**Kick-off: unmanned orchard sprayer**

A fruit-growing company with large blocks of trees can't find enough sprayer drivers. It wants an autonomous air-blast orchard sprayer vehicle that works the alleys by itself, with one person watching four machines. We plan to build 25 a year.

**Work**
- Carry 2,000 litres of spray and cover trees up to 3.5 m tall on both sides.
- Shut off the spray at any height where the canopy is missing.
- Spray at 4 km/h on the level and travel at 9 km/h between blocks.
- Climb a 20% slope fully loaded.
- Work four hours between energy stops.

**Site**
- The alleys are 2.2 m clear between branches, under hail nets at 2.8 m.
- Headlands are 7 m deep. The machine turns there into the next row but one; rows are 4 m apart.
- Ruts and ridges put one wheel up to 200 mm above its neighbour.
- The customer's low-loader takes 6.3 m of length and 6 t, and the machine may be loaded full.

**People**
- It must stop before it harms anyone ahead or behind, standing or lying down.
- Guards on moving parts follow ISO 13857.
- Chemical is loaded from the ground, no higher than 1.2 m. Water comes from the customer's bowser through a 2 inch cam coupling.
- It must wash out its own tank in the field. The customer's mechanics do the daily checks and pump repairs on the farm, without a crane.

**Cost and shop**
The build cost should stay under 160,000 euros, with little money for tooling. We are plate and sheet fabricators who build farm sprayers. Our plastics shop moulds nothing whose enclosing box is over about 0.85 m³, and large formed panels come out true only with edge radii of 12 mm or more.

# The design

**What the orchard asks of the machine**

Full, with fuel, oil and rinse water, I expect 2,900 + 200 + 2,000 + 200 = 5,300 kg, or 52 kN. On a 20% slope that needs 10.2 kN, and 8% rolling resistance adds 4.2 kN. I design the structure for bumps of 2.5 g.

**Energy for four hours of air**

The fan dominates. Fan 45 kW, spray and steering 18 kW, travel 15 kW and the engine's own 7 kW make 85 kW. A battery for four hours would hold 78 x 4 = 312 kWh. At 0.15 kWh/kg it weighs 2.1 t and takes the machine past 6 t even without its engine. An 85 kW diesel burns about 22 L/h, and the 110 litre fuel tank lasts close to five hours.

**Engine ahead, liquid in the middle, air behind**

The engine stands in the nose in clean air, the tank behind it and the fan at the tail, where its air doesn't blow back over the hood. Shafts to the wheels and fan would have to run between the rails, where the spray pump and valve blocks sit, and then reach two steered axles. Oil in hoses goes round all that. Three pumps are stacked on the engine: one for the wheels, one for the fan, and one for steering and the spray pump. Fan speed is thus free of travel speed.

**Turning on seven metres**

With a 3 m wheelbase and 34° of lock, front steering alone turns on a centreline radius of about 5 m, and the bumper tip swings on 6.9 m. That uses up the headland. Steering both axles halves the radius to about 2.5 m, and the tail, the widest swing, reaches about 4.35 m.

Both axles use the same welded beam, knuckles and cylinder, so one jig builds 50 a year, which serves the cost aim. The front beam rocks 8° on a 60 mm pin, which lifts one wheel 1,640 x sin 8° = 228 mm above the other. Steel pillars lock the rear beam. At the pillars a 17 kN wheel gives 17 x 0.49 = 8.3 kN·m, or 30 MPa in the S355 section.

Each 55/32 cylinder has 1,570 mm² and pushes 25 kN at 160 bar. At full lock its levers on the two wheels are 0.185 and 0.109 m, so it turns the pair with 3.4 kN·m. Two loaded rear wheels standing on dry ground need about 5.4 kN·m, so the machine must roll while it steers.

**Wheels that drive without gears**

Each wheel needs 14.4 kN / 4 x 0.436 m = 1.57 kN·m on the slope. A bought 560 mL radial piston motor gives 2.5 kN·m at 305 bar, and brings its own bearings and brake. At 61 rpm the machine does 10 km/h and the four motors take 137 L/min; the 63 mL pump delivers 151 at 2,400 rpm.

**A frame from tube and plate**

Two 160 x 80 x 8 rails carry everything. If the whole 43 kN above the axles lay evenly between them, each rail would see 8.1 kN·m and 62 MPa, or 155 MPa in a bump, against a yield of 355. Fatigue at the welds of rails and axles isn't shown yet and must be worked out before release. Sawn tube and laser-cut plate need only jigs, which suits 25 a year.

**A tank larger than the mould shop**

The tank's box is about 3.8 m³. Several linked tanks would each need an outlet, a lid and rinsing. I rotomould four closed HDPE sections, each under 0.85 m³, open them on the router and fuse them into one room. The sump sits between two cross tubes and two cheeks with 2 mm of play and takes the braking thrust. Keepers in slots hold the tank down and let it grow. A steel tray and a folded cradle carry its belly.

**Air and spray**

A 900 mm rotor with nine blades turns at 2,000 rpm on 170 N·m, or 36 kW. A 45 mL motor gives that at 255 bar. Its jaw coupling is good for 405 N·m, against 1.4 x 230 = 322 at peak. The blades are injection-moulded PA6-GF30: 225 a year from one mould. The shaft runs in two 6210 bearings in a turned aluminium housing. The tips run 5 mm from a rotomoulded ring, which cools on a sizing fixture.

The air turns outward through a 226 mm wide outlet, past ten nozzles a side. Each nozzle has its own valve, so any height can be shut off. Valves for groups of nozzles would be cheaper, but would spray into small gaps.

The diaphragm pump gives 140 L/min and needs 190 N·m at 40 bar; its 100 mL motor gives that at 140 bar.

**Panels without press tools**

The hood is vacuum-formed: ASA at the sides and nose, and polycarbonate on top, over the engine's heat. Formed sheet needs far cheaper tools than pressed steel. Edge radii are 12 mm or more, except where the stiffening beads meet the doors' faces; the mould must blend those. A door on each side opens 105° for the daily checks.

**Finding people**

A scanner at each end hangs head down with its plane dipped by 7° in front and 4° behind. The front plane starts 470 mm up and falls to 470 - 2,500 x tan 7° = 163 mm at 2.5 m, low enough to meet a lying person on level ground. With one front wheel on a 200 mm ridge it passes there at about 370 mm, too high; a rear wheel does much the same to the rear plane. Each end needs a further sensor for this, still to be worked out. Contact edges and four stop buttons back the scanners up. Any of them (a scanner by its inner field) drops two contactors in series; the pumps go to neutral, the brakes close and the diesel stops.

**Hoses and leads**

Each wheel's five lines hang in free loops to a plate on the rail, so lock and rock only bend them. Elsewhere most hoses and leads follow the rails.

**Building and mending it**

The order is frame, valve blocks, axles, engine, tanks, side boxes, air unit, hood and wheels. The spray pump goes in last, from below, on its own plate, and comes out the same way. Pump, plate and bolt heads are about 374 mm tall and the deck's underside is only 394 mm up, so this is done over a pit or with the machine raised. A lifting table must carry the loaded plate, about 50 kg, before its bolts come out, and stands the raised machine.

**Check against the brief**

- Working alone, one person to four machines: to be tested; lidar, cameras, satellite receiver and radio are aboard.
- 2,000 litres: met on paper; brim-full is estimated at 2,280, to be measured.
- Trees of 3.5 m: to be tested.
- Shut-off by height: met at the valves, ten a side; finding the gaps with the lidar and one sonar a side is to be tested.
- 4 km/h spraying: met on the level, with power for 5: 4.2 kN x 1.39 m/s = 5.8 kW at the wheels, from 15 at the engine. On a 20% slope it slows to below 3.
- 9 km/h travel: met, 10 with the fan off.
- 20% slope: met for torque, 2.5 kN·m against 1.57; grip on wet grass is to be tested.
- Four hours: met by calculation, close to five.
- 2.2 m alley: met running straight, 1.96 m; whether the steering keeps within the 120 mm left on each side is to be tested. At full lock the tyres reach about 2.3 m, on the headland only.
- 2.8 m nets: met, 2.5 m at the mast, and 2.5 + 0.2 x 3.7 / 3 = 2.75 m with both front wheels on a ridge.
- 7 m headland: to be tested. On paper the turn takes about 6.8 m, as the tail must leave the row before it swings out. The linkage doesn't aim all wheels at one centre, so the tyres scrub at full lock.
- 200 mm ruts: met at one axle, 228, but missed where such ruts tip both axles opposite ways, as a wheel lifts. To follow, the front beam must rock 2 x 7 = 14°, and room for tyres and hoses has to be worked out.
- 6.3 m and 6 t: met in length, 5.66 m. The mass is an estimate, 5.3 t or 5.6 brim-full, and has to be weighed.
- Stopping for people: missed for someone lying down while a wheel is on a ridge, until each end has its further sensor; the rest is to be tested. The tail's contact edge runs round both corners of the housing, 1,010 mm across, as a straight one of 740 mm would leave them bare; the two stop buttons there sit above it. The edge gives 50 mm, so reversing is held to 0.3 m/s. The flanks have buttons but no scanner. Each must get a safety scanner, with fields that branches in the alley don't trip and that take in the fan ring and the rear tyres, which stand out past the edge.
- ISO 13857: met on paper at the rotor by its guard and screen. The guard's 20 mm slots need 120 mm to the blades and have about 195. The engine's belt is covered, and its fan's 8 mm slots need 20 mm and have about 25. Openings of 40 mm in the screen would need 200 mm to the blades and have about that, without margin, so they are 30 mm, which need only 120. That leaves 78% of the mesh open in place of 83%, and costs some air. A hand might reach the spray pump's coupling if it were bare, so a folded sheet cover on the pump's plate closes it in; the 6 mm gaps at its ends need 10 mm to the coupling and have 15.
- Loading height and coupling: met, 1,048 mm and a 2 inch cam coupling.
- Wash-out: to be tested; about 200 litres of clean water and two rotating heads are aboard.
- Service without a crane: met for the daily checks. The spray pump needs no crane either, but a lifting table, and a pit or stands; the customer must be asked whether the farm has them.
- 160,000 euros: not costed; parts, labour and moulds must be priced first. Shared axles, cut plate, formed panels and bought drives serve it.

Two weak spots remain. I estimate 1.7 t on each rear tyre with all tanks full, against a rating of 1,650 kg; the machine must be weighed and the tyre cleared for 10 km/h, or replaced by one of higher load index. The tank has no baffles, and its front corner may reach 16 MPa in a 2.5 g bump against a yield of 18, so it needs a surge and bump test. Before that it must get a baffle, and a front corner thick enough to halve the stress: about 14 mm in place of 10, as bending stress falls with the square of the wall. How the mould builds that up, and where a baffle leaves lids and rinsing heads free, has to be worked out; rinsing behind the baffle is then to be tested.

The model below doesn't have the flank scanners, the further sensors at the ends, the stronger tank and the front beam's 14° of rock yet, and I won't release it without them.

design.py (build123d, millimetres) builds the pieces and their assembly, and ends with product, the parts list, where each made piece names the folder of its shop programs. Its other words: bodies: what moves as one, the first standing still; joins: how the copies of a body hold; joints: a tree, each at 0 in the pose drawn; stops: copies that meet at the end of a range; loops: pins that close a linkage; rolls: how it runs on the floor; cables: drawn only; order: each copy with the way it comes from, and how far; show: about six seconds of the product at work; along: threaded on before the wire is fixed; carries: the load of its use; yearly: how many are made in a year; spec: the ratings, loads, sizes and flows of such a product; drives: what moves each axis; tools: tool points with their payload. Part 1 of 7:

FILE: design.py
"""Autonomous orchard air-blast sprayer: diesel-hydrostatic, four driven and steered wheels, 2,000 litres.

The nose points to -y, +x is the machine's left, and the origin lies on the floor under the front axle.
"""

import math
from contextlib import contextmanager
from copy import deepcopy
from functools import cache

from build123d import *


# ---------------------------------------------------------------- sizes

PITCH = {3: 0.5, 6: 1, 8: 1.25, 10: 1.5, 12: 1.75, 16: 2, 20: 2.5}
CLEAR = {3: 3.2, 6: 6.6, 8: 9, 10: 11, 12: 13.5, 16: 17.5, 20: 20.5}
G14, G14_PITCH, G14_CLEAR = 13.157, 1.337, 13.5  # ISO 228 G 1/4 and ISO 7 Rp 1/4
G34, G34_PITCH, G114, G114_PITCH, G114_CLEAR = 26.441, 1.814, 41.91, 2.309, 42.5  # ISO 228 G 3/4 and G 1 1/4
TUBE_T, PIPE_T, HEAVY_BEND_R, SPUN_R = 3, 2, 8, 5  # walls of light square and round tube; inside radii of 6 mm plate and of spun sheet
FINE_20 = 1.5  # M20 x 1.5
CLINCH_HOLE = 8.7  # self-clinching nut M6

# Wheels
WHEELBASE, TRACK, AXLE_Z = 3000, 1640, 436
TYRE_W, LUG_H, LUGS, RIM_R, RIM_HALF = 320, 32, 20, 228.5, 114.5  # rim W9 x 18
STUD_CIRCLE, STUD_D, WHEEL_BORE, DISC_T = 205, 18, 161, 10  # hub: six M18 x 1.5 on 205, bore 161

# Frame
RAIL_W, RAIL_H, RAIL_T, RAIL_X, RAIL_Z = 80, 160, 8, 330, 700  # section
RAIL_FRONT, RAIL_REAR = -640, 4680
RAIL_IN, RAIL_OUT, RAIL_LOW, RAIL_TOP = RAIL_X - RAIL_W / 2, RAIL_X + RAIL_W / 2, RAIL_Z - RAIL_H / 2, RAIL_Z + RAIL_H / 2
BEARER_W, BEARER_H, BEARER_T, BEARER_L, BEARER_Y = 80, 60, 4, 1060, (1620, 1980, 2290)
HANGER_T, HANGER_GAP, HANGER_R, HANGER_PLAY = 20, 185, 72, 0.25
HANGER_WINDOW_AT, HANGER_WINDOW, TIE_T, TIE_X, TIE_Z = (198, 690), (144, 96, 20), 10, 100, (545, 760)
PAD_T, LUG_T, LUG_BOLT_Z, LUG_SIDES = 10, 10, (825, 860), (1, -1, 1)  # a lug stands behind or ahead of its hoop
TRAY_T = 4
DECK_T, DECK_Z, DECK_Y, DECK_WINDOW = 6, 400, (1230, 2450), (1950, 530, 700, 140)  # window: y, z, length, height
SKIRT_T, SKIRT_X, SKIRT_FRONT, SKIRT_BEVEL, SKIRT_TOP = 4, 470, 3720, 85, 940
TAIL_COVER_T, TAIL_COVER_GAP, TAIL_COVER_SCREWS = 3, 10, [(SKIRT_X - SKIRT_T - 30, 4520), (250, RAIL_REAR - 30)]
TAIL_SHELF, TAIL_JUNCTION_AT = (4555, 646), (-175, 4620)  # the shelf's front and top
TAIL_SCANNER_AT, SCANNER_BOLT_Y, SCANNER_WEB_Y, SCANNER_FOOT_HALF = (0, 3865, 392), 3745, 3785, 70  # it looks out under the tail
TAIL_EDGE_WING, TAIL_EDGE_Z, TAIL_EDGE_BOLT_X, TAIL_LEAD_Z, TAIL_STOP_Z = 100, 745, 200, 800, 850  # the first: along each bevelled corner
FRONT_T, CARRIER_BOLTS = 10, [(x, z) for x in (-190, 190) for z in (660, 740)]

# Axles and steering
KING_X, KING_D, KING_PLAY, KING_CIRCLE, KING_FLANGE_T, KING_L = 620, 40, 0.05, 66, 10, 54
BEAM_HALF, BEAM_INSIDE, WEB_T, FLANGE_T, BEAM_END = 72, 120, 15, 12, 520
AXLE_PAD_X, AXLE_PAD_T, ROCK_STOP_T = (280, 360), 25, 25
FORK_Z, FORK_T, EAR_Z, EAR_T = 136, 25, 106, 25
KING_BEARING, KING_BALL, KING_TIGHT, KING_SHOULDER_D = (68, 18, 19), (60, 1.5), 0.02, 58  # GE 40 SX, ISO 12240-2: outside, width of a ring, height; the ball, and its centre past the face
KING_SEAL = (80, 6)  # outside, and height before it is squeezed
GUSSET_Y, GUSSET_T, GUSSET_H, GUSSET_TOE = 54, 20, 45, 34
PIVOT_BUSH_D, BUSH_TIGHT, BUSH_CLOSES, BUSH_FLANGE_T = 70, 0.09, 0.16, 4.8  # a bush's bore closes when it is pressed in
SHIM_T = 2  # picked from 0.5 to 4 at assembly, to take up the welds' tolerance
PIVOT_D, PIVOT_CIRCLE, PIVOT_FLANGE_T, SLEEVE_D, SLEEVE_L = 60, 90, 12, 90, 171
KNUCKLE_X, KNUCKLE_T, KNUCKLE_D, MOTOR_PILOT, MOTOR_CIRCLE = 100, 20, 336, 200, 290
KING_SEAT = FORK_Z - SHIM_T - KING_BEARING[2]  # the floor of a bearing's seat
KING_DEEP = EAR_Z + EAR_T - KING_SEAT
MOTOR_BACK, MOTOR_FLANGE_T, HUB_FACE = -60, 20, 260
ARM_PIN, ARM_T = (-35, 190), 20
BALL_W, ROD_END_L, CLEVIS_T = 25, 78, 12  # rod end M20 x 1.5, ISO 12240-4 K
RAM_Z, RAM_PIN_X, RAM_HALF, RAM_STROKE, RAM_FOOT = (ARM_T + BALL_W) / 2, 335, 175, 95, 40
RAM_BOLTS = [(x, ARM_PIN[1] + y) for x in (-152, 152) for y in (-50, 50)]
RAM_SPIGOT_D, RAM_SPIGOT_L, RAM_SPIGOT_PLAY = 20, 14, 0.04  # under one foot of the cylinder; it takes the steering force off the bolts
TRACK_ROD_L, TRACK_ROD_D, TRACK_ROD_TAP = 150, 32, 34
ROCK, STEER = 8, 36
BUFFER_D, BUFFER_H, BUFFER_PLATE = 75, 50, 3

# Engine bay
CRANK_Z, MOUNT_Y, ENGINE_FOOT_T = 960, (130, 580), 14
ENGINE_FOOT_Z = RAIL_TOP + PAD_T + BUFFER_H
PUMP_Y = (800, 1060, 1290, 1440)  # faces of the stack: travel pump, fan pump, gear pump, end
SAE_A, SAE_B, SAE_C = (82.55, 106.4), (101.6, 146), (127, 114.5)  # SAE J744 flanges: pilot, bolts apart; A and B have two bolts, C four
PUMP_FLANGE_T, PUMP_REST_Y, PUMP_REST_W, PUMP_REST_T, PUMP_REST_BOLT = 16, 1250, 90, 20, 35
COOLER_Y, COOLER_BOLT_Y, COOLER_FAN_Z = (-360, -200), (-340, -220), 1120
INTAKE_HALF, INTAKE_TOP, SEAL_W, SEAL_T, SEAL_GAP = 276, 1415, 20, 8, 6  # foam, squeezed by a quarter
DEBRIS_Y, DEBRIS_T, DEBRIS_LOW, DEBRIS_SCREW = -348, 6, 798, (-320, 1100)  # the screen slides out to the left, through the open door
AIR_INLET, AIR_OUTLET, AIR_HOSE_D, AIR_STUB = (-195, 220, 1535), (-140, -50, 1615), 76, 35  # on the air cleaner, and on the air box
FAN_SCREEN_Y, FAN_SCREEN_R, GUARD_GAP = -112, 230, 8  # ISO 13857: slots of 8 at 20 from the blades
SHIELD_R, SHIELD_T, SHIELD_Y, SHIELD_BOLT_Y = 112, 1, (55, 398), (120, 330)
EXHAUST_AT, EXHAUST_D, EXHAUST_R, EXHAUST_RUN, EXHAUST_RISE, EXHAUST_Y = (230, 400, 1530), 70, 120, 130, 33, 580
EXHAUST_BOLT, EXHAUST_FLANGE_T, EXHAUST_GASKET_T, LAGGING_T, LAGGING_START = 56, 8, 1.5, 8, 15
DIFFUSER_D, DIFFUSER_GRIP, DIFFUSER_LEGS, DIFFUSER_HOLE, DIFFUSER_HOLE_AT = 100, 50, [(90, 20), (12, 0)], (128, 88), (469, 1094)  # the opening as the tops see it
DIFFUSER_SLEEVE = 5
EXHAUST_LEGS = [(EXHAUST_Y - EXHAUST_AT[1] - EXHAUST_GASKET_T - EXHAUST_FLANGE_T - EXHAUST_R, 90), (EXHAUST_RUN, 0)]
DRIVE_BLOCK, WORK_BLOCK, BLOCK_TOP = (272, 1320, 120), (215, 1435, 70), 500  # half width, y, depth
BLOCK_BOLTS = [(s * 130, y) for _, y, _ in (DRIVE_BLOCK, WORK_BLOCK) for s in (-1, 1)]
# Lines to a wheel: diameter, x of the lane, x and z of the port on the motor's flank, the far end of the front left loop, and x and z in the hose plate
WHEEL_LINES = {"forward": (22, 250, (-22, 22), (248, -480, 482), (258, 612)), "reverse": (22, 200, (-22, -22), (216, -464, 476), (212, 596)),
               "case drain": (13, 166, (10, 28), (238, -492, 530), (178, 626)), "brake": (10, 140, (10, -28), (226, -502, 516), (168, 594)),
               "speed sensor": (6, 225, (10, 0), (230, -510, 536), (222, 634))}
PORT_FACE, FERRULE_L, HOSE_PLATE_Y, HOSE_PLATE_T, HOSE_PLATE_X, HOSE_PLATE_Z, HOSE_BUSH = 80, 70, -290, 6, 148, (574, 690), 4  # the last: wall of a hose's bush
LANE_Z, FAN_LANE_X, FAN_LANE_Z = 676, 158, 708

# Spray pump and fan shafts
SHAFT_D, KEY_W, KEY_H, KEY_DEEP, KEY_L = 25, 8, 7, 4, 32  # DIN 6885
COUPLING_D, COUPLING_HUB_L, COUPLING_GAP, JAWS, JAW_L, JAW_ANGLE, JAW_ROOT_D, SPIDER_T = 80, 40, 24, 4, 21, 25, 48, 18  # jaw coupling, size 38: 405 N m against 1.4 x 240
SPRAY_Z, SPRAY_MOTOR_Y, SPRAY_PUMP_Y, SPRAY_BRACKET_T = 585, 1646, 1766, 10
SPRAY_FEET = [(x, y) for x in (-110, 110) for y in (1745, 1975)]
PLATE_Z, PLATE_WINDOW, PLATE_LAP = DECK_Z - DECK_T, (180, 1510, 2050), 32  # pump and motor drop out through the deck on one plate; window: half width, y, y
PLATE_BOLTS = [(s * (PLATE_WINDOW[0] + PLATE_LAP / 2), y) for s in (-1, 1) for y in (1560, 1710, 1860, 2010)]
COUPLING_COVER, COUPLING_COVER_Y, COUPLING_COVER_T = (66, 246, 88), (1662, 1762), 2  # half width and height inside, half width over its feet; ISO 13857: slots of 6 at 15 from the coupling
COUPLING_COVER_SCREWS = [(x, y) for x in (-79, 79) for y in (1682, 1742)]
OIL_POT_AT, OIL_POT_PORT = (705, -218), 812  # the pump's oil reservoir stands on the left box
OUTLET_AT, TANK_DRAIN_AT, RETURN_AT, OUTLET_D, FITTING_D = (0, 2100), (-70, 2180), (-95, 1730), 50, 24
SUCTION_Y, SUCTION_Z, RINSE_LINE_AT, DRAIN_Z = 2010, 540, (2235, 565), 512
FILL_AT, ELBOW_REACH, ELBOW_L = (300, 1840), 34, 70  # where the filling hose enters the tank's floor; an elbow's tail from the wall, and its length

# Spray tank
TANK_WALL, TANK_FLOOR = 10, RAIL_TOP + BEARER_H + TRAY_T
SADDLE_Z, SADDLE_Y, SADDLE_L = 1150, (3030, 3370), 1000
# y, half width, belly, crown, radius at the shoulder, radius at the belly
TANK_ROWS = [(1600, 612, TANK_FLOOR, 1850, 110, 50), (1630, 612, TANK_FLOOR, 1850, 110, 50), (1930, 632, TANK_FLOOR, 1952, 290, 60),
             (2340, 645, TANK_FLOOR, 1976, 420, 70), (2560, 646, 965, 1980, 460, 105), (2760, 643, 1100, 1978, 470, 140),
             (2970, 638, SADDLE_Z, 1972, 475, 180), (3430, 608, SADDLE_Z, 1932, 430, 250), (3620, 566, 1205, 1880, 370, 240),
             (3715, 505, 1272, 1812, 300, 200), (3750, 430, 1340, 1745, 210, 150)]
TANK_HEADINGS = 84, 100, 160  # where belly, flank and shoulder end, degrees from the floor
# y, z and radius of the front's corners; the hollow one under the wedge ties the flanks together, and is wide to spread their pull
TANK_FRONT = [(1520, 2000), (1520, 1720, 50), (1328, 1302, 50), (1328, 1203, 50), (1550, 1105, 200), (1550, 800)]
TANK_EDGE_R = 26
TANK_SEAMS = (1915, 2430, 2990)  # one moulding in four sections, fused and dressed flush, as the shop moulds nothing over 0.85 m3
# The teardrop relief in each flank. Its floor: middle of the round end, y and z of the tip, outward normal, radii of both ends, radius of its bow; slope of its walls, radius at their foot and at their rim
RELIEF = ((578, 1850, 1580), (2760, 1665), (1, -0.03, 0.03), (135, 15), 12000, 50, 16, 26)
LID_X, LID_Y, LID_Z, LID_LEAN = 240, (2210, 2740), 1910, 16  # on a facet of the left shoulder
LID_D, LID_HOLE, LID_THREAD, LID_CAP = 410, 351, 334, 220
SUMP_HALF, SUMP_DEEP, SUMP_R, SUMP_PLAY, CHEEK_T, ROOT_FILLET = 250, 80, 25, 2, 6, 6
SUMP_Y = (BEARER_Y[1] + BEARER_W / 2 + SUMP_PLAY, BEARER_Y[2] - BEARER_W / 2 - SUMP_PLAY)
# y and z of the cradle's folds, which follow the belly
CRADLE = [(BEARER_Y[2], TANK_FLOOR), (2399, TANK_FLOOR), (2717, 1077), (2825, 1122), (2970, SADDLE_Z), (3430, SADDLE_Z)]
CRADLE_HALF, CRADLE_RIB_Y, CRADLE_RIB_T, CRADLE_RIB_LOW = 490, 2640, 6, 900
TANK_BOLTS, TAIL_BOLTS = [(x, y) for x in (-460, 460) for y in (1740, 2140)], [(x, 3200) for x in (-345, 345)]
KEEPER_D, KEEPER_T, KEEPER_PLAY, KEEPER_SLOT = 70, 5, 0.5, (54, 44)  # the tank grows and shrinks in these slots
AGITATOR_AT, LANCE_AT, LANCE_D, LANCE_L = (-330, TANK_FRONT[-1][0], 910), (-90, TANK_FRONT[0][0], 1775), 20, 850
JETS_AT, JET_HOLE, JET_TAIL, TEE_AT = [(x, 3280) for x in (-320, 320)], 27, 50, (-390, 920)  # two more jets sweep the tail's floor; their tee sits in the cradle's rib
RINSE_HEADS = (1800, 2330)
TANK_SOCKET_D, SOCKET_FLANGE_T = 40, 6
INSERT = {8: (20, 22), 12: (28, 32)}  # thread: diameter and length of the closed boss
INSERT_HEAD, INSERT_FLANGE = 30, (52, 6)  # the small one's countersunk head, the large one's flange
LEVEL_Y, LEVEL_BOLT = 1820, 50
COWL_HALF, COWL_Y, COWL_TOP, COWL_T, COWL_LEAD_Z, WHIP_Y = 84, (1740, 1980), 2005, 3, 1905, 1895
POD_Y, POD_X, POD_DEEP, POD_Z, SONAR_Z, SONAR_D = 2230, 648, 88, (1215, 1460), 1310, 30
POD_FEET = [(-5, 0, 1245), (-12, 0, 1375)]  # they reach in to the flank
RINSE_BOX, RINSE_WELL = (294, 2725, 3715, RAIL_TOP + TRAY_T, 1080), (135, 3170, 3660, 400, 900)  # half width, y, y, z, z; 200 litres
RINSE_WALL, RINSE_FILLER_AT, RINSE_FILLER_REACH = 8, (200, 3600), 420
RINSE_PORT, RINSE_DRAIN_AT = (-RINSE_WELL[0], 3350, 478), (0, 3570, RINSE_WELL[3])  # 7 litres lie under the outlet
RINSE_BOLTS = [(x, y) for x in (-215, 215) for y in (3250, 3580)]
SMALL_WALL, SMALL_R = 6, 40

# Valve rows
PANEL_Y, PANEL_L, PANEL_X, PANEL_T, PANEL_LOW = 3200, 870, SADDLE_L / 2, 6, 925
MANIFOLD_D, MANIFOLD_BORE, MANIFOLD_L, MANIFOLD_Z, U_BOLT_Y = 32, 18, 850, 1050, 328
MANIFOLD_X = PANEL_X + PANEL_T + MANIFOLD_D / 2
PANEL_EDGE = MANIFOLD_Z + 36
VALVES, VALVE_PITCH = 10, 82
VALVE_Y = [(k - (VALVES - 1) / 2) * VALVE_PITCH for k in range(VALVES)]
BOARD_L, BOARD_W, BOARD_T, BOARD_HOLES = 150, 70, 1.6, (142, 62)
HOUSING_L, HOUSING_W, HOUSING_H, HOUSING_EAR, HOUSING_EAR_T, HOUSING_Z, BOARD_DEEP = 172, 86, 36, 99, 8, 985, 26
GASKET_T, GASKET_GAP, GASKET_STOP_D = 3, 2, 12  # foam, squeezed by a third

# Air unit
FAN_Z, ROTOR_R, TIP_GAP, BLADES = 1360, 450, 5, 9
DEFLECTOR_Y, DEFLECTOR_T, DEFLECTOR_R = 3830, 6, 565
RING_Y, RING_L, RING_R, RING_WALL, RING_FLANGE_T, RING_DRAFT = 4070, 475, 610, 6, 4, 2
RING_BOLT_R, GUARD_BOLT_R, GUARD_T, GUARD_SLOT, GUARD_PITCH, GUARD_SPOKES, GUARD_SPOKE = 525, 503, 4, 20, 25, 12, 12
RING_VENT_R, RING_VENT_D = 578, 10  # at the bottom of its front face: the hollow ring breathes and drains
SCREEN_T, SCREEN_HOLE, SCREEN_PITCH = 4, 30, 34  # ISO 13857: openings of 30 at 120 or more from the rotor
AIR_LUG_T, FOOT_T, FOOT_BOLTS = 20, 10, [(x, y) for x in (-420, 420) for y in (3865, 3975)]
FOOT_TOP = RAIL_TOP + AIR_LUG_T + FOOT_T
APRON_Y, APRON_L, APRON_T = (FOOT_BOLTS[0][1] + FOOT_BOLTS[1][1]) / 2, 240, 3
APRON_HEEL, APRON_RIDGE, APRON_EDGE = 452, (478, 880), (552, 772)
NOZZLE_R, NOZZLE_ANGLES = 500, [-24 + 12 * k for k in range(VALVES)]
VANE_ANGLES, VANE_T, VANE_R = [30 + 60 * k for k in range(6)], 3, 535
HOOP_D, HOOP_SWEEP, HOOP_Y = 20, 270, (3895, 3985)
NACELLE_D, NACELLE_T, BULKHEAD_T = 273, 4, 15
CONE_R, CONE_T, CONE_H = 395, 1.5, 190
FAN_MOTOR_Y = RING_Y - 31
SPIGOT_D, CARTRIDGE_D, CARTRIDGE_L, CARTRIDGE_CIRCLE, CARTRIDGE_FLANGE = 186, 230, 197.3, 208, (31, 47)
CARTRIDGE_R, CARTRIDGE_BORE, PEEP_D = 66, 83, 20  # its barrel; two holes air the coupling and show its spider
BEARING = (50, 90, 20)  # 6210-2RS
BEARING_AT, COVER_CIRCLE, COVER_T = (119, 177), 111, 6  # from the motor's face
HUB_AT, HUB_L, HUB_D, HUB_BORE, HUB_BOLT_R, HUB_KEY = 223, 64, 290, 32, 126, (10, 8, 5, 50)
ROOT_NECK, ROOT_HEAD, ROOT_R, ROOT_DEEP, ROOT_CORNER, ROOT_PLAY = 30, 48, (90, 114), 36, 7, 0.2
ROOT_WALL, ROOT_DRAFT, GATE_D, GATE_RELIEF = 3.5, 0.6, 4, 3
# radius, chord, pitch, camber, wall
BLADE_ROWS = [(148, 32, 33, 0, 4.2), (184, 120, 33, 0, 4.2), (240, 150, 31, 9, 4), (340, 172, 26, 11, 3.4), (456, 180, 21, 11, 2.6)]
CLAMP_T, SPINNER_T, SPINNER_R, SPINNER_H = 8, 1.5, 105, 100
TRIM_CIRCLE, TRIM_HOLES, END_WASHER = 150, 6, (13.5, 44, 4)  # washer ISO 7094

HOOD_WALL, HOOD_HALF, HOOD_WAIST, HOOD_CURL, HOOD_GAP = 3, 606, 1240, 120, 3
# y, half width, height of the crease, crown
HOOD_ROWS = [(-430, 446, 1436, 1532), (-200, 502, 1484, 1596), (200, 572, 1604, 1750), (660, HOOD_HALF, 1678, 1840),
             (900, HOOD_HALF, 1684, 1848), (1600, HOOD_HALF, 1680, 1842)]
FACET = ((462, 800, 1695), (-290, 1520), (1, -0.195, 0.8), (82, 12), 4000, 36, 12, 14)  # the teardrop in each shoulder; its sizes are in the order of the tank's relief
TOP_START, TOP_LEAN, TOP_SEAM, TOP_L = (-492, 1443), 7, 1230, 2004  # tops and sides part on a plane along the crease
HOOD_HEADINGS, HOOD_EDGE_R = (104, 133, 162), 18  # where side, facet and roof start, degrees from the floor
HOOD_SKIRT = [(1280, 1218, 30), (1538, 1100, 110), (1400, 880), (1230, 835), (760, 870), (600, 925), (440, 960, 300), (-502, 960, 180)]
LIP_R, LIP_SUNK, LIP_PATH = 25, 19, (200, 983, -450, 1415, 150)  # the bead round a door's lower front corner; path: y and z of its start and of its end, radius
# planes as a point and an outward normal
NOSE_PLANES = [((0, -630, 1440), (0, -0.5, 1)), ((0, -765, 1175), (0, -1, 0.51)), ((0, -765, 1175), (0, -1, -0.045)), ((366, -480, 0), (1, -0.18, 0)), ((200, -480, 1515), (0.3, -0.5, 1))]
NOSE_REAR, NOSE_LOW, NOSE_R, NOSE_WALL = -505, 890, 30, 3.5
GRILLE_Z, GRILLE_SIZE, GRILLE_WINDOW, MESH_HOLE, MESH_PITCH = (1036, 1298), (546, 246), (526, 226, 15), 12, 15
SCOOP_PLANES = [((0, -155, 1712), (0, -0.11, 1)), ((0, -155, 1712), (0, -1, 0.5)), ((226, 0, 1720), (1, 0, 0.42))]
SCOOP_R, SCOOP_BLEND, SCOOP_MOUTH, SCOOP_MOUTH_AT = 16, 12, (416, 64, 12), 323  # the mouth as the tops see it: width, length, corner; its middle from their front
VENT_AT, VENT_SIZE, VENT_T, VENT_BOLTS = (905, 1072), (330, 320), 1.5, (300, 290)
STOP_AT, STOP_HOLE = (1215, 1000), 22.5
HANDLE_AT, HANDLE_L, HANDLE_H, HANDLE_D = (1430, 1020), 64, 34, 12
DOOR_Y, DOOR_OPEN, LATCH_BEHIND = 660, 105, 35  # the seam between door and side panel; how far a door opens; a latch from the middle of its keeper
HINGE_Z, HINGE_H, HINGE_LEAF, HINGE_T, HINGE_OUT, HINGE_SCREW = (1020, 1205), 64, 32, 4, 8, (21, 20)
AIR_BOX, AIR_BOX_WALL = (216, -248, -50, 1545), 4  # half width, y, y, floor
HOOP_INSET, HOOP_KNEE, HOOP_SHOULDER = 7.5, (1090, 980, 980), {1: 1560, 2: 1660}  # from the hood's outside; where each hoop turns in, below and above
FRAME_T, HOOP_BAND, HOOP_LINTEL, FRAME_Y = 6, 55, 1770, (-433, 700, 1120)
TAB_W, TAB_REACH, TAB_LIP, TAB_SINK, NOSE_SCREW_Y, NOSE_TAB_KNEE = 32, 30, 13, 0.3, -545, 50
ANGLE_TAB_LEAN, ANGLE_TAB_FOOT = 14.3, 40
PANEL_HOLE, SLIDE_HOLE, COLLAR_D, COLLAR_NECK, COLLAR_PLAY = 9, 20, 28, 9, 0.2  # the panels grow with the heat
WASHER_T, BOX_GROMMET, BUSH_HOLE, PAD_TAP, HUB_FIT = 1.6, 56, 19, 28, 0.06
SPINE, SPINE_X, STAY, STAY_Z, STAY_X = 40, 200, 30, 1435, (385, 560)  # the stays run above the doors' openings
BRACE_FOOT, BRACE_HEAD_Y = (400, 901), 1320  # x and z on the middle hoop, y under a spine
BRIDGE_Y, BRIDGE_SIZE, BRIDGE_LOW, BRIDGE_TOP, BRIDGE_T, BRIDGE_DRAFT, BRIDGE_R = 1518, (920, 250), 1802, 1925, 4, 12, 55
BRIDGE_ARCH, PILLAR_Y, PILLAR_D, ANTENNA_X = (392, 1859), 1476, 20, 325  # the arch of its skirts: half width, crown; pillars and spines stand clear of the tank's front as it bulges
PILLAR_NOTCH, PILLAR_NOTCH_DEEP = 34, 60  # in the top's rear edge, under the bridge; cut down from the arch's crown
MAST_FOOT_Y, MAST_D, MAST_T, MAST_R, MAST_PLATE_T, MAST_SEAT_T, MAST_BOLT_X = -548, 25, 3, 60, 6, 8, 55
MAST_PATH = [(55, 0), (360, 62), (100, -62), (330, 0)]  # straight, then the bend after it toward the nose; the first bend stands it upright
LIDAR_Z, LIDAR_AHEAD, LIDAR_SHELF_T, LIDAR_D, LIDAR_H = 1585, 80, 3, 124, 96
HEAD_HALF, HEAD_DEEP, HEAD_DROP, HEAD_CAMERA = 142, 146, 72, (103, 112)  # the sensor head's tray; x of a camera, and how far it stands ahead of the mast
MAST_HOLE, LEAD_D, LEAD_GROMMET, PLATE_GROMMET = 20, 14, 20, 40  # ways for leads
ROOF_LEAD_X, ROOF_LEAD_Z, STOP_LEAD_AT = 150, 1468, (345, 1385)
VISOR_AT, VISOR_W, VISOR_T, VISOR_R = (100, 140), 64, 2, 6
VISOR_PATH = [(-284, 0), (-252, 0), (-240, 52), (-200, 88), (-135, 106), (-15, 94), (8, 0), (40, 0)]  # along the scoop's top, and above it
VISOR_FEET, VISOR_LEAD, CAMERA_BOLT_X, CAMERA_RUN = (-272, 28), (-35, 12), 20, 75  # the lead's place and hole; the camera's place along the crest
# side, z, height and depth of each controller on the wings in the nose
MODULES = {"Vehicle controller": (-1, 1020, 140, 45), "Safety controller": (1, 1020, 130, 45),
           "Perception computer": (-1, 1230, 150, 75), "Radio unit": (1, 1230, 110, 50)}
MODULE_W, MODULE_Y, MODULE_EAR, MODULE_EAR_T, WING_X, WING_Z = 200, -572, 14, 4, 290, (940, 1320)

# Front carrier
CARRIER_X, CARRIER_T, CARRIER_Z, CARRIER_LEG, CARRIER_BAND_Z = 270, 6, (400, 785), 52, 630
CARRIER_ARM = [(-715, 400, 12), (-715, 505, 30), (-815, 505, 12), (-815, 715, 60)]  # the front edge of each arm, up to the bumper
CARRIER_WINDOWS = [[(-690, 570), (-785, 570), (-785, 660), (-690, 660)], [(-690, 725), (-790, 725), (-815, 762), (-690, 762)]]
BUMPER, BUMPER_Y, BUMPER_Z, BUMPER_STRAIGHT, BUMPER_R, BUMPER_SWEEP, BUMPER_END, BUMPER_RISE = 20, -870, 792, 1040, 100, 38, 310, 14  # its tips sweep back and up
BUMPER_STAY = [(0, 0), (230, 0), (230, 16), (0, 120)]  # out from the carrier, and back from the bar
GUARD_Z, GUARD_REACH, GUARD_R, GUARD_VENT = 415, 140, 60, 5  # the hoop under the scanner
EDGE_BOLT_X, EDGE_BOLT_RUN, EDGE_BARE = 150, (130, 260), 100  # on the middle; on a wing, from its tip; what stays bare there
FRONT_EDGE, TAIL_EDGE = (18, 28), (36, 65)  # height and depth of the contact edges, which give 18 and 50
LAMP_AT, LAMP_HOLE_AT, TAIL_LAMP_AT, TAIL_LAMP_LEAD = (-780, 692), (-712, 692), (360, 4640), (305, 4590)
SCANNER_AT, JUNCTION_X, SHELF_BOLT, SHELF_HALF = (-190, -780, 540), -100, 30, 30
SCANNER_DIP, TAIL_SCANNER_DIP = 7, 4  # both scanners hang head down, and their planes fall to 160 and 150 at 2.5 m

# Side boxes
BOX_T = 3
BIG_Y, BIG_L, BIG_X, BIG_Z, BIG_BEVEL, BIG_BOLTS = 1900, 1000, 930, (370, 748), 100, (-470, -140, 140, 470)
HATCHES, HATCH_L, HATCH_W, HATCH_T = (-328, 0, 328), 310, 124, 2
SMALL_Y, SMALL_L, SMALL_X, SMALL_Z, SMALL_BOLTS = 965, 420, 760, (400, 740), (-180, -70, 70, 180)
ISOLATOR_AT, LEAD_HOLE_AT, FUSE_BOX_AT, STRAP_BOLT_Y = (680, 560), (470, 670), (675, -60), 182
CONTACTOR_Z, CONTACTOR_BOLT, CONTACTOR_SIZE = 660, 36, (130, 90, 70)
BATTERY, BATTERY_X = (175, 315, 190), 490  # EN 50342 L4
STRAP_W, STRAP_SINK, STRAP_PLAY, STRAP_LIFT = 30, 4, 0.35, 1  # its feet stand off the floor, so that the bolts pull it onto the battery
FUEL_BOX, FUEL_PORT_AT = (250, -440, 440, 0, 285), (-150, -280)
NECK_AT, NECK_TOP, NECK_PLAY, FUEL_NECK_D, FILTER_NECK_D, NECK_THREAD = (740, -150), 760, 6, 60, 90, (11, 3)  # through the covers; length and pitch
BOX_WINDOW = (760, 110, 540)  # length, height, z; for hoses
DRAIN_VALVE_X, TONGUE_Z = 850, (410, 440, 500)
WASH_AT, HOPPER_AT, COVER_UNIT_BOLT = (795, 340), (805, 60), (70, 120)  # on the left box's cover; their bolts from their middles
HOPPER_SIZE, EJECTOR_Z, EJECTOR_X, CAM_D = (280, 320, 300), 42, (-150, 150), 63  # its rim is 1,048 above the ground; 2 inch cam coupling A-A-59326
FUEL_X, BOX_UNIT_BOLT, REGULATOR_Y, REGULATOR_VALVES, REGULATOR_PITCH = 660, 160, 340, 6, 70
FUEL_BOLTS = [(s * BOX_UNIT_BOLT, t * NECK_AT[1]) for t in (1, -1) for s in (1, -1)]
OIL_L, OIL_Y, OIL_Z, OIL_T, OIL_LID_T, OIL_GUSSET = 740, 1010, (320, 672), 5, 6, 70  # 139 litres to the lid
OIL_BOLTS, OIL_BAFFLE = (675, *(SMALL_Y + y for y in SMALL_BOLTS), 1340), (600, 1220, 620)  # y; x, rear end, top
OIL_PORTS, OIL_FILTER_AT, OIL_CAP_AT = [(470, y) for y in (960, 1190, 1290)], (820, 800), (850, 990)
OIL_LEAK_AT, OIL_SWITCH_AT, OIL_PLUG_AT, OIL_GLASS_AT = (690, 1020), (520, 710), (440, 1080), (1010, 610)  # the last as y and z
CLEAN_OUT_AT, CLEAN_OUT_D, CLEAN_OUT_CIRCLE, CLEAN_OUT_T, OIL_GASKET = (760, 1220), 200, 236, 5, (2, 1.7)  # gasket: free and squeezed
OIL_THREAD, OIL_SOCKET_D, OIL_SOCKET_L, SUCTION_BORE = 48, 60, 22, 38  # ISO 9974 ports M48 x 2

# ---------------------------------------------------------------- features

X, Y, Z = Vector(1, 0, 0), Vector(0, 1, 0), Vector(0, 0, 1)
SIDES = (-1, 1)
ARC = True
CUT = Mode.SUBTRACT


def sin(degrees):
    return math.sin(math.radians(degrees))


def cos(degrees):
    return math.cos(math.radians(degrees))


def circle_of(diameter, count, start=0):
    return [(diameter / 2 * cos(start + 360 * k / count), diameter / 2 * sin(start + 360 * k / count)) for k in range(count)]


def mirrored(points):
    """A symmetric outline from its half at +x."""
    return [*points, *[(-x, *rest) for x, *rest in reversed(points) if x]]


def across(y):
    """The plane at y, seen from the nose: x to the right, z up. It extrudes toward the nose."""
    return Plane.XZ.offset(-y)


def block(x0, x1, y0, y1, z0, z1, r=0, mode=Mode.ADD):
    """A box between limits, its upright edges rounded by r."""
    with BuildSketch(Plane.XY.offset(min(z0, z1))) as base:
        with Locations(((x0 + x1) / 2, (y0 + y1) / 2)):
            RectangleRounded(abs(x1 - x0), abs(y1 - y0), r) if r else Rectangle(abs(x1 - x0), abs(y1 - y0))
    extrude(base.sketch, amount=abs(z1 - z0), mode=mode)


def barrel(start, way, length, d, mode=Mode.ADD):
    with Locations(Plane(Vector(start), z_dir=way)):
        Cylinder(d / 2, length, align=(Align.CENTER, Align.CENTER, Align.MIN), mode=mode)


def hexagon(z, height, flats, mode=Mode.ADD):
    with BuildSketch(Plane.XY.offset(z)) as base:
        RegularPolygon(flats / 2, 6, major_radius=False)
    extrude(base.sketch, amount=height, mode=mode)


def drilled(start, way, depth, d, core=None):
    """A blind hole; under it the point of its drill, or of the tap drill that runs on for three pitches."""
    r, run = (core or d) / 2, 3 * (d - core) if core else 0
    with BuildSketch(Plane(Vector(start), z_dir=way) * Rot(90, 0, 0)) as half:
        Polygon((0, 0), (d / 2, 0), (d / 2, depth), *([(r, depth), (r, depth + run)] if core else []), (0, depth + run + r / math.tan(math.radians(59))), align=None)
    revolve(half.sketch, Axis(start, way), mode=CUT)


def holes(points, d):
    with Locations(*points):
        Circle(d / 2, mode=CUT)


def outline(points, r=0, mode=Mode.ADD):
    """A polygon in the sketch at hand. A point's third number, or else r, rounds that corner."""
    with BuildSketch() as shape:
        turning = sum(a[0] * b[1] - b[0] * a[1] for a, b in zip(points, [*points[1:], points[0]]))
        Polygon(*[p[:2] for p in (points if turning > 0 else points[::-1])], align=None)
        for p in points:
            if radius := (p[2] if len(p) > 2 else r):
                fillet(shape.vertices().sort_by_distance((p[0], p[1], 0))[0], radius)
    add(shape.sketch, mode=mode)


def folded(points, t, r=None):
    """The section of a sheet, t thick on the left of the line through the points, with bends of inside radius r."""
    line = [Vector(*p) for p in points]
    ways = [(b - a).normalized() for a, b in zip(line, line[1:])]
    near, far = [], []
    for p, a, b in zip(line, [ways[0], *ways], [*ways, ways[-1]]):
        turn, q = a.cross(b).Z, p + Z.cross(a + b) * (t / (1 + a.dot(b)))
        inside, outside = ((r or t), (r or t) + t) if abs(turn) > 1e-6 else (0, 0)
        near.append((p.X, p.Y, outside if turn > 0 else inside))
        far.append((q.X, q.Y, inside if turn > 0 else outside))
    outline(near + far[::-1])


def turned(profile, mode=Mode.ADD):
    """Revolves (radius, z) about z."""
    with BuildSketch(Plane.XZ) as half:
        outline(profile)
    revolve(half.sketch, Axis.Z, mode=mode)


def revolved(profile):
    with BuildPart() as piece:
        turned(profile)
    return piece.part


def tube_section(w, h, t):
    """EN 10219 hollow section."""
    RectangleRounded(w, h, 2 * t)
    RectangleRounded(w - 2 * t, h - 2 * t, t, mode=CUT)


def bent_line(legs, r):
    """The centre line of a bent tube in the plane YZ, from the origin along z. A leg is a straight and the bend after it, toward -y."""
    with BuildLine() as line:
        at, heading = (0, 0), 90
        for straight, bend in legs:
            if straight:
                at = tuple(Line(at, (at[0] + straight * cos(heading), at[1] + straight * sin(heading))) @ 1)[:2]
            if bend:
                at, heading = tuple(JernArc(at, (cos(heading), sin(heading)), r, bend) @ 1)[:2], heading + bend
    return Plane.YZ.from_local_coords(line.wire())


def rounded_hull(planes, limits, r, inset):
    """What lies behind the planes and their mirror images, with all edges rounded by r, and its surface moved in by inset."""
    with BuildPart() as hull:
        block(*limits)
        for point, normal in planes:
            for s in (SIDES if normal[0] else (1,)):
                split(bisect_by=Plane((s * point[0], *point[1:]), z_dir=(s * normal[0], *normal[1:])).offset(-r), keep=Keep.BOTTOM)
        offset(amount=r - inset, kind=Kind.ARC)
    return hull.part


def teardrop(sizes, grown):
    """The hollow of a teardrop relief at +x, with its surface moved out by grown."""
    centre, (y, z), normal, radii, bow, slope, foot, _ = sizes
    run, high = on_plane((centre, normal), y=y, z=z)[0] - centre, 110
    floor, length = Plane(centre, x_dir=run, z_dir=normal), run.length
    big, small = [r + (high * cos(slope) + grown) / sin(slope) for r in radii]
    lean = math.degrees(math.asin((big - small) / length))
    with BuildPart() as hollow:
        with BuildSketch(Plane((0, 0, high), x_dir=X, z_dir=-Z)):
            with BuildLine():
                head, tip = CenterArc((0, 0), big, 90 - lean, 180 + 2 * lean), CenterArc((length, 0), small, lean - 90, 180 - 2 * lean)
                Line(head @ 1, tip @ 0), Line(tip @ 1, head @ 0)
            make_face()
        extrude(amount=high + grown + 2, taper=90 - slope)
        with BuildSketch(Plane.XZ):
            with Locations(((length + radii[1] - radii[0]) / 2, -math.sqrt(bow ** 2 - (length + sum(radii)) ** 2 / 4))):
                Circle(bow - grown)
        extrude(amount=2 * big, both=True, mode=CUT)
        fillet(hollow.edges().filter_by(lambda edge: edge.bounding_box().max.Z < high - 1), foot + grown)
    return floor.from_local_coords(hollow.part)


def reliefs(body, sizes, grown):
    """Sinks a teardrop into each side of the body that is being built."""
    left = teardrop(sizes, grown)
    for hollow in (left, left.mirror(Plane.YZ)):
        whole = body.part
        add(hollow, mode=CUT)
        fillet(new_edges(whole, hollow, combined=body.part), sizes[-1] - grown)


def on_plane(plane, **known):
    """The point of a (point, normal) plane with two coordinates given, and its normal."""
    point, normal = Vector(plane[0]), Vector(plane[1]).normalized()
    at, free = Vector(*(known.get(k, 0) for k in "xyz")), Vector(*(float(k not in known) for k in "xyz"))
    return at + free * (normal.dot(point - at) / normal.dot(free)), normal


# ---------------------------------------------------------------- lofted skins

def eased(rows, count):
    """Rows at even steps, on curves that pass through the given ones and never overshoot them."""
    steps = [math.hypot(b[0] - a[0], 2 * max(abs(v - u) for u, v in zip(a[1:4], b[1:4]))) for a, b in zip(rows, rows[1:])]
    rates = [[(v - u) / h for u, v in zip(a, b)] for a, b, h in zip(rows, rows[1:], steps)]
    slopes = [rates[0], *([2 * p * q / (p + q) if p * q > 0 else 0 for p, q in zip(a, b)] for a, b in zip(rates, rates[1:])), rates[-1]]
    out = []
    for k, h in enumerate(steps):
        parts = max(round(count * h / sum(steps)), 1)
        for t in (i / parts for i in range(parts)):
            out.append([(1 + 2 * t) * (1 - t) ** 2 * a + t * (1 - t) ** 2 * h * p + t * t * (3 - 2 * t) * b + t * t * (t - 1) * h * q
                        for a, b, p, q in zip(rows[k], rows[k + 1], slopes[k], slopes[k + 1])])
    return [*out, list(rows[-1])]


def solved(a, b, p, c, d, q):
    """u and v, from a u + b v = p and c u + d v = q."""
    return (p * d - b * q) / (a * d - b * c), (a * q - p * c) / (a * d - b * c)


def stations(y, floor, legs):
    """A symmetric section across y, walked from the middle of its floor to its crown. A leg is (length, heading) or (radius, heading at its end, ARC).
    Gives the start and the middle of each edge all round, as (point, outward normal, straight)."""
    at, heading, half = Vector(0, y, floor), 0, []
    outward = lambda degrees: Vector(sin(degrees), 0, -cos(degrees))
    for size, to, *bends in legs:
        if bends:
            centre = at - outward(heading) * size
            half += [(centre + outward(a) * size, outward(a), False) for a in (heading, (heading + to) / 2)]
            at = centre + outward(to) * size
        else:
            step = Vector(cos(to), 0, sin(to)) * size
            half += [(at, outward(to), True), (at + step / 2, outward(to), True)]
            at += step
        heading = to
    flip = lambda v: Vector(-v.X, v.Y, v.Z)
    other = [(flip(p), flip(n), half[k - 1][2]) for k, (p, n, _) in enumerate(half) if k >= 2]
    return [other[0], half[0], *half[2:-1], (at, outward(heading), False), *other[-2:0:-1]]


def section_edges(section, points):
    points = [*points, points[0]]
    return [Edge.make_line(points[k], points[k + 2]) if section[k][2] else Edge.make_three_point_arc(*points[k:k + 3]) for k in range(0, len(section), 2)]


def section_at(sections, y):
    """The stations at y."""
    a, b = next((a, b) for a, b in zip(sections, sections[1:]) if b[0][0].Y >= y)
    t = (y - a[0][0].Y) / (b[0][0].Y - a[0][0].Y)
    return [(p + (q - p) * t, n, straight) for (p, n, straight), (q, _, _) in zip(a, b)]


def skin_spot(sections, y, edge, t):
    """The plane that touches the skin at y, a part t along one edge of its section; its x runs along that edge."""
    here, next_on = [section_edges(s := section_at(sections, at), [p for p, _, _ in s])[edge] for at in (y, y + 0.1)]
    return Plane(here @ t, x_dir=here % t, z_dir=(next_on @ t - here @ t).cross(here % t))


def skin(sections, inset, y0=-math.inf, y1=math.inf, capped=False):
    """The solid through the sections that cover y0 to y1, with its surface moved in by inset. capped: its rear end too."""
    last = len(sections) - 1
    used = [i for i in range(last + 1) if sections[min(i + 1, last)][0][0].Y > y0 - 20 and sections[max(i - 1, 0)][0][0].Y < y1 + 20]
    wires = []
    for i in used:
        points, cap = [], inset * (capped and i == last)
        for (p, n, _), a, b in zip(sections[i], sections[max(i - 1, 0)], sections[min(i + 1, last)]):
            runs = [(v - u).normalized() for u, v in ((a[0], p), (p, b[0])) if v != u]
            slope = sum(n.dot(run) for run in runs) / sum(run.Y for run in runs)
            if i in (used[0], used[-1]):
                points.append(p - n * (inset * math.hypot(1, slope) - cap * abs(slope)) - Y * cap)
            else:
                points.append(p - (n - Y * slope).normalized() * inset)
        wires.append(Wire(section_edges(sections[i], points)))
    return Solid.make_loft(wires, ruled=True)


# ---------------------------------------------------------------- spray tank

@cache
def tank_sections():
    (a, b, c), sections = TANK_HEADINGS, []
    for y, half, belly, crown, shoulder_r, belly_r in eased(TANK_ROWS, 32):
        flank_r, roof_r = solved(1 - sin(b), sin(c), half - shoulder_r * (sin(b) - sin(c)),
                                 cos(a) - cos(b), 1 + cos(c), crown - belly - belly_r * (1 - cos(a)) - shoulder_r * (cos(b) - cos(c)))
        flat = half - belly_r * sin(a) - flank_r * (1 - sin(a))
        sections.append(stations(y, belly, [(flat, 0), (belly_r, a, ARC), (flank_r, b, ARC), (shoulder_r, c, ARC), (roof_r, 180, ARC)]))
    return sections


def tank_wedge(face, inset):
    """The tank's front, which the hood's sides follow."""
    with BuildPart() as wedge:
        extrude(face, amount=400, dir=-Y)
        with BuildSketch(Plane.YZ):
            outline([*TANK_FRONT, (1700, TANK_FRONT[-1][1]), (1700, TANK_FRONT[0][1])])
            offset(amount=-inset)
        extrude(amount=700, both=True, mode=Mode.INTERSECT)
        front = wedge.faces().filter_by(lambda f: f.bounding_box().max.Y < TANK_ROWS[0][0] - 1)
        edges = [e for f in front for e in f.edges()]
        fillet([e for e in edges if sum(e.is_same(other) for other in edges) == 1], TANK_EDGE_R - inset)
    return wedge.part


def sump(inset):
    """Gathers the last liquid. It sits between two bearers and two cheeks, which take the tank's thrust along and across"""
    floor, root, sides = TANK_FLOOR + inset, ROOT_FILLET + inset, 1.05 * inset  # the powder builds up on its sides
    half, y0, y1 = SUMP_HALF - sides, SUMP_Y[0] + sides, SUMP_Y[1] - sides
    with BuildPart() as well:
        block(-half, half, y0, y1, floor - SUMP_DEEP, floor, SUMP_R - inset)
        fillet(well.edges().group_by(Axis.Z)[0], SUMP_R - inset - 1)
        block(-half - root - 1, half + root + 1, y0 - root - 1, y1 + root + 1, floor, floor + 5)
        fillet(well.faces().filter_by(Plane.XY).sort_by(Axis.Z)[1].inner_wires()[0].edges(), root)
    return well.part


LID_SEATS = [Plane((LID_X, y, LID_Z), z_dir=(sin(LID_LEAN), 0, cos(LID_LEAN))) for y in LID_Y]


@cache
def whole_tank(inset):
    """The solid tank, or the room inside it."""
    with BuildPart() as body:
        add(skin(tank_sections(), inset, capped=True))
        add(tank_wedge(body.faces().sort_by(Axis.Y)[0], inset))
        split(bisect_by=LID_SEATS[0].offset(-inset), keep=Keep.BOTTOM)
        reliefs(body, RELIEF, inset)
        add(sump(inset))
    return body.part


def tank_body(inset, y0, y1):
    with BuildPart() as body:
        add(whole_tank(inset))
        block(-700, 700, y0, y1, 0, 2000, mode=Mode.INTERSECT)
    return body.part


TANK_SPANS = list(zip((1200, *TANK_SEAMS), (*TANK_SEAMS, 3800)))
LEVEL_SPOT = skin_spot(tank_sections(), LEVEL_Y, 4, 0.5).offset(0.5)
LEVEL_BOLTS = [LEVEL_SPOT.origin + X * s * LEVEL_BOLT for s in SIDES]


def insert_seats(points, out, d):
    """The plane of each insert's mouth, and its thread."""
    return [(Plane(Vector(at), z_dir=out), d) for at in points]


def held_down(points, z):
    """These reach through tray or cradle, so that a keeper bolted under them doesn't clamp the tank."""
    return insert_seats([(x, y, z - TRAY_T - KEEPER_PLAY) for x, y in points], -Z, 12)

TANK_INSERTS = [held_down(TANK_BOLTS[::2], TANK_FLOOR) + insert_seats(LEVEL_BOLTS, LEVEL_SPOT.z_dir, 8),
                held_down(TANK_BOLTS[1::2], TANK_FLOOR) + [seat for s in SIDES for seat in insert_seats([(s * (POD_X + x), POD_Y, z) for x, _, z in POD_FEET], X * s, 8)],
                [], held_down(TAIL_BOLTS, SADDLE_Z)]
RINSE_INSERTS = insert_seats([(x, y, RINSE_BOX[3]) for x, y in RINSE_BOLTS], -Z, 8)
FUEL_INSERTS = insert_seats([(x, y, 0) for x, y in FUEL_BOLTS], -Z, 8)


def insert_head():
    r, rim = INSERT[8][0] / 2, INSERT_HEAD / 2
    return revolved([(0, 0), (rim, 0), (r, r - rim), (0, r - rim)])


def insert_holes(seats):
    """Closed bosses are spin-welded into these, where a moulder would mould them in"""
    for face, d in seats:
        barrel(face.origin, -face.z_dir, INSERT[d][1], INSERT[d][0], CUT)
        if d == 8:
            add(face.location * insert_head(), mode=CUT)


def tank_shell(k):
    y0, y1 = TANK_SPANS[k]
    add(tank_body(0, y0, y1))
    add(whole_tank(TANK_WALL), mode=CUT)
    insert_holes(TANK_INSERTS[k])


def make_tank_front():
    with BuildPart() as tank:
        tank_shell(0)
        barrel(LEVEL_SPOT.offset(5).origin, -LEVEL_SPOT.z_dir, 3 * TANK_WALL, FITTING_D, CUT)
        for at, d in ((RETURN_AT, FITTING_D), (FILL_AT, OUTLET_D)):
            barrel((*at, TANK_FLOOR), Z, 2 * TANK_WALL, d, CUT)
        for at in (AGITATOR_AT, LANCE_AT):
            barrel(at, Y, 2 * TANK_WALL, TANK_SOCKET_D, CUT)
    return tank.part


def make_tank_middle():
    with BuildPart() as tank:
        tank_shell(1)
        barrel((LID_X, LID_Y[0], LID_Z - 100), Z, 200, LID_HOLE, CUT)
        for x, y in (OUTLET_AT, TANK_DRAIN_AT):
            barrel((x, y, TANK_FLOOR - SUMP_DEEP), Z, 2 * TANK_WALL, OUTLET_D, CUT)
    return tank.part


def make_tank_rear():
    with BuildPart() as tank:
        tank_shell(2)
        barrel((LID_X, LID_Y[1], LID_Z - 100), Z, 200, LID_HOLE, CUT)
    return tank.part


def make_tank_tail():
    with BuildPart() as tank:
        tank_shell(3)
        for at in JETS_AT:
            barrel((*at, SADDLE_Z), Z, 2 * TANK_WALL, JET_HOLE, CUT)
    return tank.part


def make_tank_keeper():
    with BuildPart() as keeper:
        with BuildSketch():
            Circle(KEEPER_D / 2)
            holes([(0, 0)], CLEAR[12])
        extrude(amount=KEEPER_T)
    return keeper.part


def make_sender_cowl():
    """Covers the level sender and carries the whip antenna; its skirt follows the roof."""
    (y0, y1), out = COWL_Y, LEVEL_SPOT.z_dir
    skirt = [(y, max(p.Z for p, _, _ in section_at(tank_sections(), y)) + 3) for y in range(y0, y1 + 1, 60)]
    low = skirt[0][1] - 10
    with BuildPart() as cowl:
        block(-COWL_HALF, COWL_HALF, y0, y1, low, COWL_TOP, 12)
        chamfer(cowl.edges().group_by(Axis.Z)[-1], 4)
        block(COWL_T - COWL_HALF, COWL_HALF - COWL_T, y0 + COWL_T, y1 - COWL_T, low, COWL_TOP - 2 * COWL_T, 12 - COWL_T, CUT)
        with BuildSketch(Plane.YZ):
            outline([(y0, low), (y1, low), *skirt[::-1]])
        extrude(amount=COWL_HALF, both=True, mode=CUT)
        for at in LEVEL_BOLTS:
            barrel(at, out, 130, 24)
            barrel(at, out, 6, CLEAR[8], CUT)
            barrel(at + out * 6, out, 130, 17, CUT)
        split(bisect_by=Plane.XY.offset(COWL_TOP), keep=Keep.BOTTOM)
        barrel((0, WHIP_Y, COWL_TOP), -Z, 2 * COWL_T, CLEAR[16], CUT)
        barrel((0, y0, COWL_LEAD_Z), Y, COWL_T, LEAD_D, CUT)
    return cowl.part


def make_sonar_pod():
    """Stands on the tank's flank; x points to the trees."""
    (low, top), half, deep = POD_Z, 75, POD_DEEP
    with BuildPart() as pod:
        for inset, mode in ((0, Mode.ADD), (4, CUT)):
            with BuildSketch(Plane.XZ):
                outline([(-inset, low + inset), (deep - inset, low + inset, 16 - inset), (deep - inset, top - 70 - inset / 2, 16 - inset), (14, top - 1.3 * inset, 16 - inset), (-inset, top - 1.3 * inset)])
            extrude(amount=half - inset, both=True, mode=mode)
        for x, y, z in POD_FEET:
            barrel((x, y, z), X, deep - 2 - x, 24)
            barrel((x, y, z), X, 6, CLEAR[8], CUT)
            barrel((x + 6, y, z), X, deep - x, 17, CUT)
        barrel((deep - 14, 0, SONAR_Z), X, 12, SONAR_D + 12)
        barrel((deep - 14, 0, SONAR_Z), X, 20, SONAR_D, CUT)
        barrel((20, 30, low), Z, 10, 10, CUT)  # for the lead
    return pod.part


@cache
def small_tank_body(box, inset):
    half, y0, y1, z0, z1 = box
    with BuildPart() as body:
        block(inset - half, half - inset, y0 + inset, y1 - inset, z0 + inset, z1 - inset)
        fillet(body.edges(), SMALL_R - inset)
    return body.part


@cache
def rinse_body(inset):
    """A box under the spray tank's tail, with a well between the rails."""
    parts = small_tank_body(RINSE_BOX, inset), small_tank_body(RINSE_WELL, inset)
    with BuildPart() as body:
        add(parts)
        fillet(new_edges(*parts, combined=body.part), ROOT_FILLET + inset)
    return body.part


def make_rinse_tank():
    with BuildPart() as tank:
        add(rinse_body(0))
        add(rinse_body(RINSE_WALL), mode=CUT)
        insert_holes(RINSE_INSERTS)
        barrel(RINSE_PORT, X, 2 * RINSE_WALL, OUTLET_D, CUT)
        barrel(RINSE_DRAIN_AT, Z, 2 * RINSE_WALL, TANK_SOCKET_D, CUT)
        barrel((*RINSE_FILLER_AT, RINSE_BOX[4]), -Z, 2 * RINSE_WALL, OUTLET_D, CUT)
    return tank.part


FUEL_NECK_AT = (NECK_AT[0] - FUEL_X, NECK_AT[1])


def make_fuel_tank():
    with BuildPart() as tank:
        add(small_tank_body(FUEL_BOX, 0))
        add(small_tank_body(FUEL_BOX, SMALL_WALL), mode=CUT)
        insert_holes(FUEL_INSERTS)
        for (x, y), d in ((FUEL_NECK_AT, OUTLET_D), (FUEL_PORT_AT, FITTING_D)):
            barrel((x, y, FUEL_BOX[4]), -Z, 2 * SMALL_WALL, d, CUT)
    return tank.part


# ---------------------------------------------------------------- hood

@cache
def hood_sections():
    rows, (a, b, c), r, sections = eased(HOOD_ROWS, 24), HOOD_HEADINGS, HOOD_EDGE_R, []
    y, half, crease, crown = rows[0]
    for angle in (24, 34, 44, 54, 64):  # the sides curl in toward the nose
        ahead, inward = HOOD_CURL * (sin(angle) - sin(14)), HOOD_CURL * (cos(14) - cos(angle))
        rows.insert(0, (y - ahead, half - inward, crease - 0.25 * ahead, crown - 0.3 * ahead))
    for y, half, crease, crown in rows:
        side_r = (crease - HOOD_WAIST) / -cos(a)
        facet, roof_r = solved(-cos(b), sin(c), half - side_r * (1 - sin(a)) - r * (sin(a) - sin(c)), sin(b), 1 + cos(c), crown - crease - r * (cos(a) - cos(c)))
        sections.append(stations(y, 700, [(half - r, 0), (r, 90, ARC), (HOOD_WAIST - 700 - r, 90), (side_r, a, ARC), (r, b, ARC), (facet, b), (r, c, ARC), (roof_r, 180, ARC)]))
    return sections


SKIRT_EDGE, SIDE_EDGE, FACET_EDGE, ROOF_EDGE, HOOD_EDGES = 2, 3, 5, 7, 14
HOOD_FRONT = HOOD_SKIRT[-1][0]


@cache
def hood_body(inset):
    return skin(hood_sections(), inset)


@cache
def faceted_body(inset):
    with BuildPart() as body:
        add(hood_body(inset))
        reliefs(body, FACET, inset)
    return body.part


def under_skin(y, z, depth):
    """The point that lies so deep under the hood's left side."""
    section = section_at(hood_sections(), y)
    low, waist, crease = [section[2 * edge][0].Z for edge in (SKIRT_EDGE, SIDE_EDGE, SIDE_EDGE + 1)]
    sweep = HOOD_HEADINGS[0] - 90
    on_edge = (SKIRT_EDGE, (z - low) / (waist - low)) if z < waist else (SIDE_EDGE, math.degrees(math.asin(sin(sweep) * (z - waist) / (crease - waist))) / sweep)
    return skin_spot(hood_sections(), y, *on_edge).origin - X * depth


@cache
def lipped_body(inset):
    """A door's side of the hood, with the bead that stiffens its lower and its front edge."""
    y0, z0, y1, z1, r = LIP_PATH
    path = [*((y0 + (y1 + r - y0) * k / 7, z0) for k in range(7)), *((y1 + r - r * sin(a), z0 + r - r * cos(a)) for a in range(0, 90, 18)), *((y1, z0 + r + (z1 - z0 - r) * k / 5) for k in range(6))]
    line = Edge.make_spline([under_skin(y, z, LIP_SUNK if 0 < k < len(path) - 1 else LIP_R + 4) for k, (y, z) in enumerate(path)])
    with BuildPart() as body:
        with BuildSketch(Plane(line @ 0, x_dir=(line % 0).cross(Z), z_dir=line % 0)):
            Circle(LIP_R - inset)
        sweep(path=line)
        add(skin(hood_sections(), inset, y1=DOOR_Y + 100))
    return body.part


def scoop_body(inset):
    return rounded_hull(SCOOP_PLANES, (-330, 330, -320, 400, 1500, 1900), SCOOP_R, inset)


@cache
def nose_body(inset):
    return rounded_hull(NOSE_PLANES, (-450, 450, -900, NOSE_REAR + 40, NOSE_LOW - 70, 1700), NOSE_R, inset)


TOP_PLANE = Plane((0, *TOP_START), x_dir=X, z_dir=(0, -sin(TOP_LEAN), cos(TOP_LEAN)))  # the tops stand on it
TOP_SPANS = (0, TOP_SEAM - HOOD_GAP / 2), (TOP_SEAM + HOOD_GAP / 2, TOP_L)


def side_outline(door):
    """The edge of a door, or of the side panel behind it, as (y, z)."""
    front, rear = [TOP_PLANE.from_local_coords((0, run, -HOOD_GAP)) for run in (0, TOP_L)]
    seam, far = DOOR_Y + HOOD_GAP / 2 * (-1 if door else 1), -2000 if door else 2000
    with BuildSketch() as edge:
        outline([(HOOD_FRONT, front.Z - 1, 8), (rear.Y, rear.Z, 8), *HOOD_SKIRT])
        outline([(seam, 0), (far, 0), (far, 2000), (seam, 2000)], mode=Mode.INTERSECT)
        fillet(edge.vertices().group_by(Axis.X)[-1 if door else 0], 8)
    return edge.sketch


def hood_screw(frame, way, edge, t, side):
    """The plane of the hood's outside at a screw whose tab stands on that hoop, ahead of it (-1) or behind it (1). Its x points to the hoop."""
    face, y = FRAME_Y[frame] + way * FRAME_T / 2, FRAME_Y[frame] + way * TAB_REACH
    for _ in range(4):
        spot = skin_spot(hood_sections(), y, edge if side > 0 or edge == ROOF_EDGE else HOOD_EDGES - edge, t if side > 0 else 1 - t)
        spot = Plane(spot.origin, x_dir=spot.y_dir * (1 if spot.y_dir.Y * way < 0 else -1), z_dir=spot.z_dir)
        lean = spot.z_dir.Y
        rim = HOOP_INSET * math.sqrt(1 - lean ** 2) - way * lean * FRAME_T / 2 + 0.27  # the skin falls away from the flat tab
        y -= way * min(way * (spot.from_local_coords((TAB_REACH, 0, -deep)).Y - face) for deep in (rim, HOOD_WALL + TAB_SINK + FRAME_T))
    return spot


def door_keeper(edge, t, side):
    """The same at a tab behind the bulkhead, where the sides taper: the door shuts on it, and a latch turns behind it."""
    y = FRAME_Y[0] + FRAME_T / 2 + TAB_REACH * cos(ANGLE_TAB_LEAN) - (HOOD_WALL + TAB_SINK) * sin(ANGLE_TAB_LEAN)
    spot = skin_spot(hood_sections(), y, edge if side > 0 else HOOD_EDGES - edge, t if side > 0 else 1 - t)
    out = Vector(spot.z_dir.X, 0, spot.z_dir.Z).normalized()
    return Plane(spot.origin, x_dir=-Y * cos(ANGLE_TAB_LEAN) - out * sin(ANGLE_TAB_LEAN), z_dir=out * cos(ANGLE_TAB_LEAN) - Y * sin(ANGLE_TAB_LEAN))
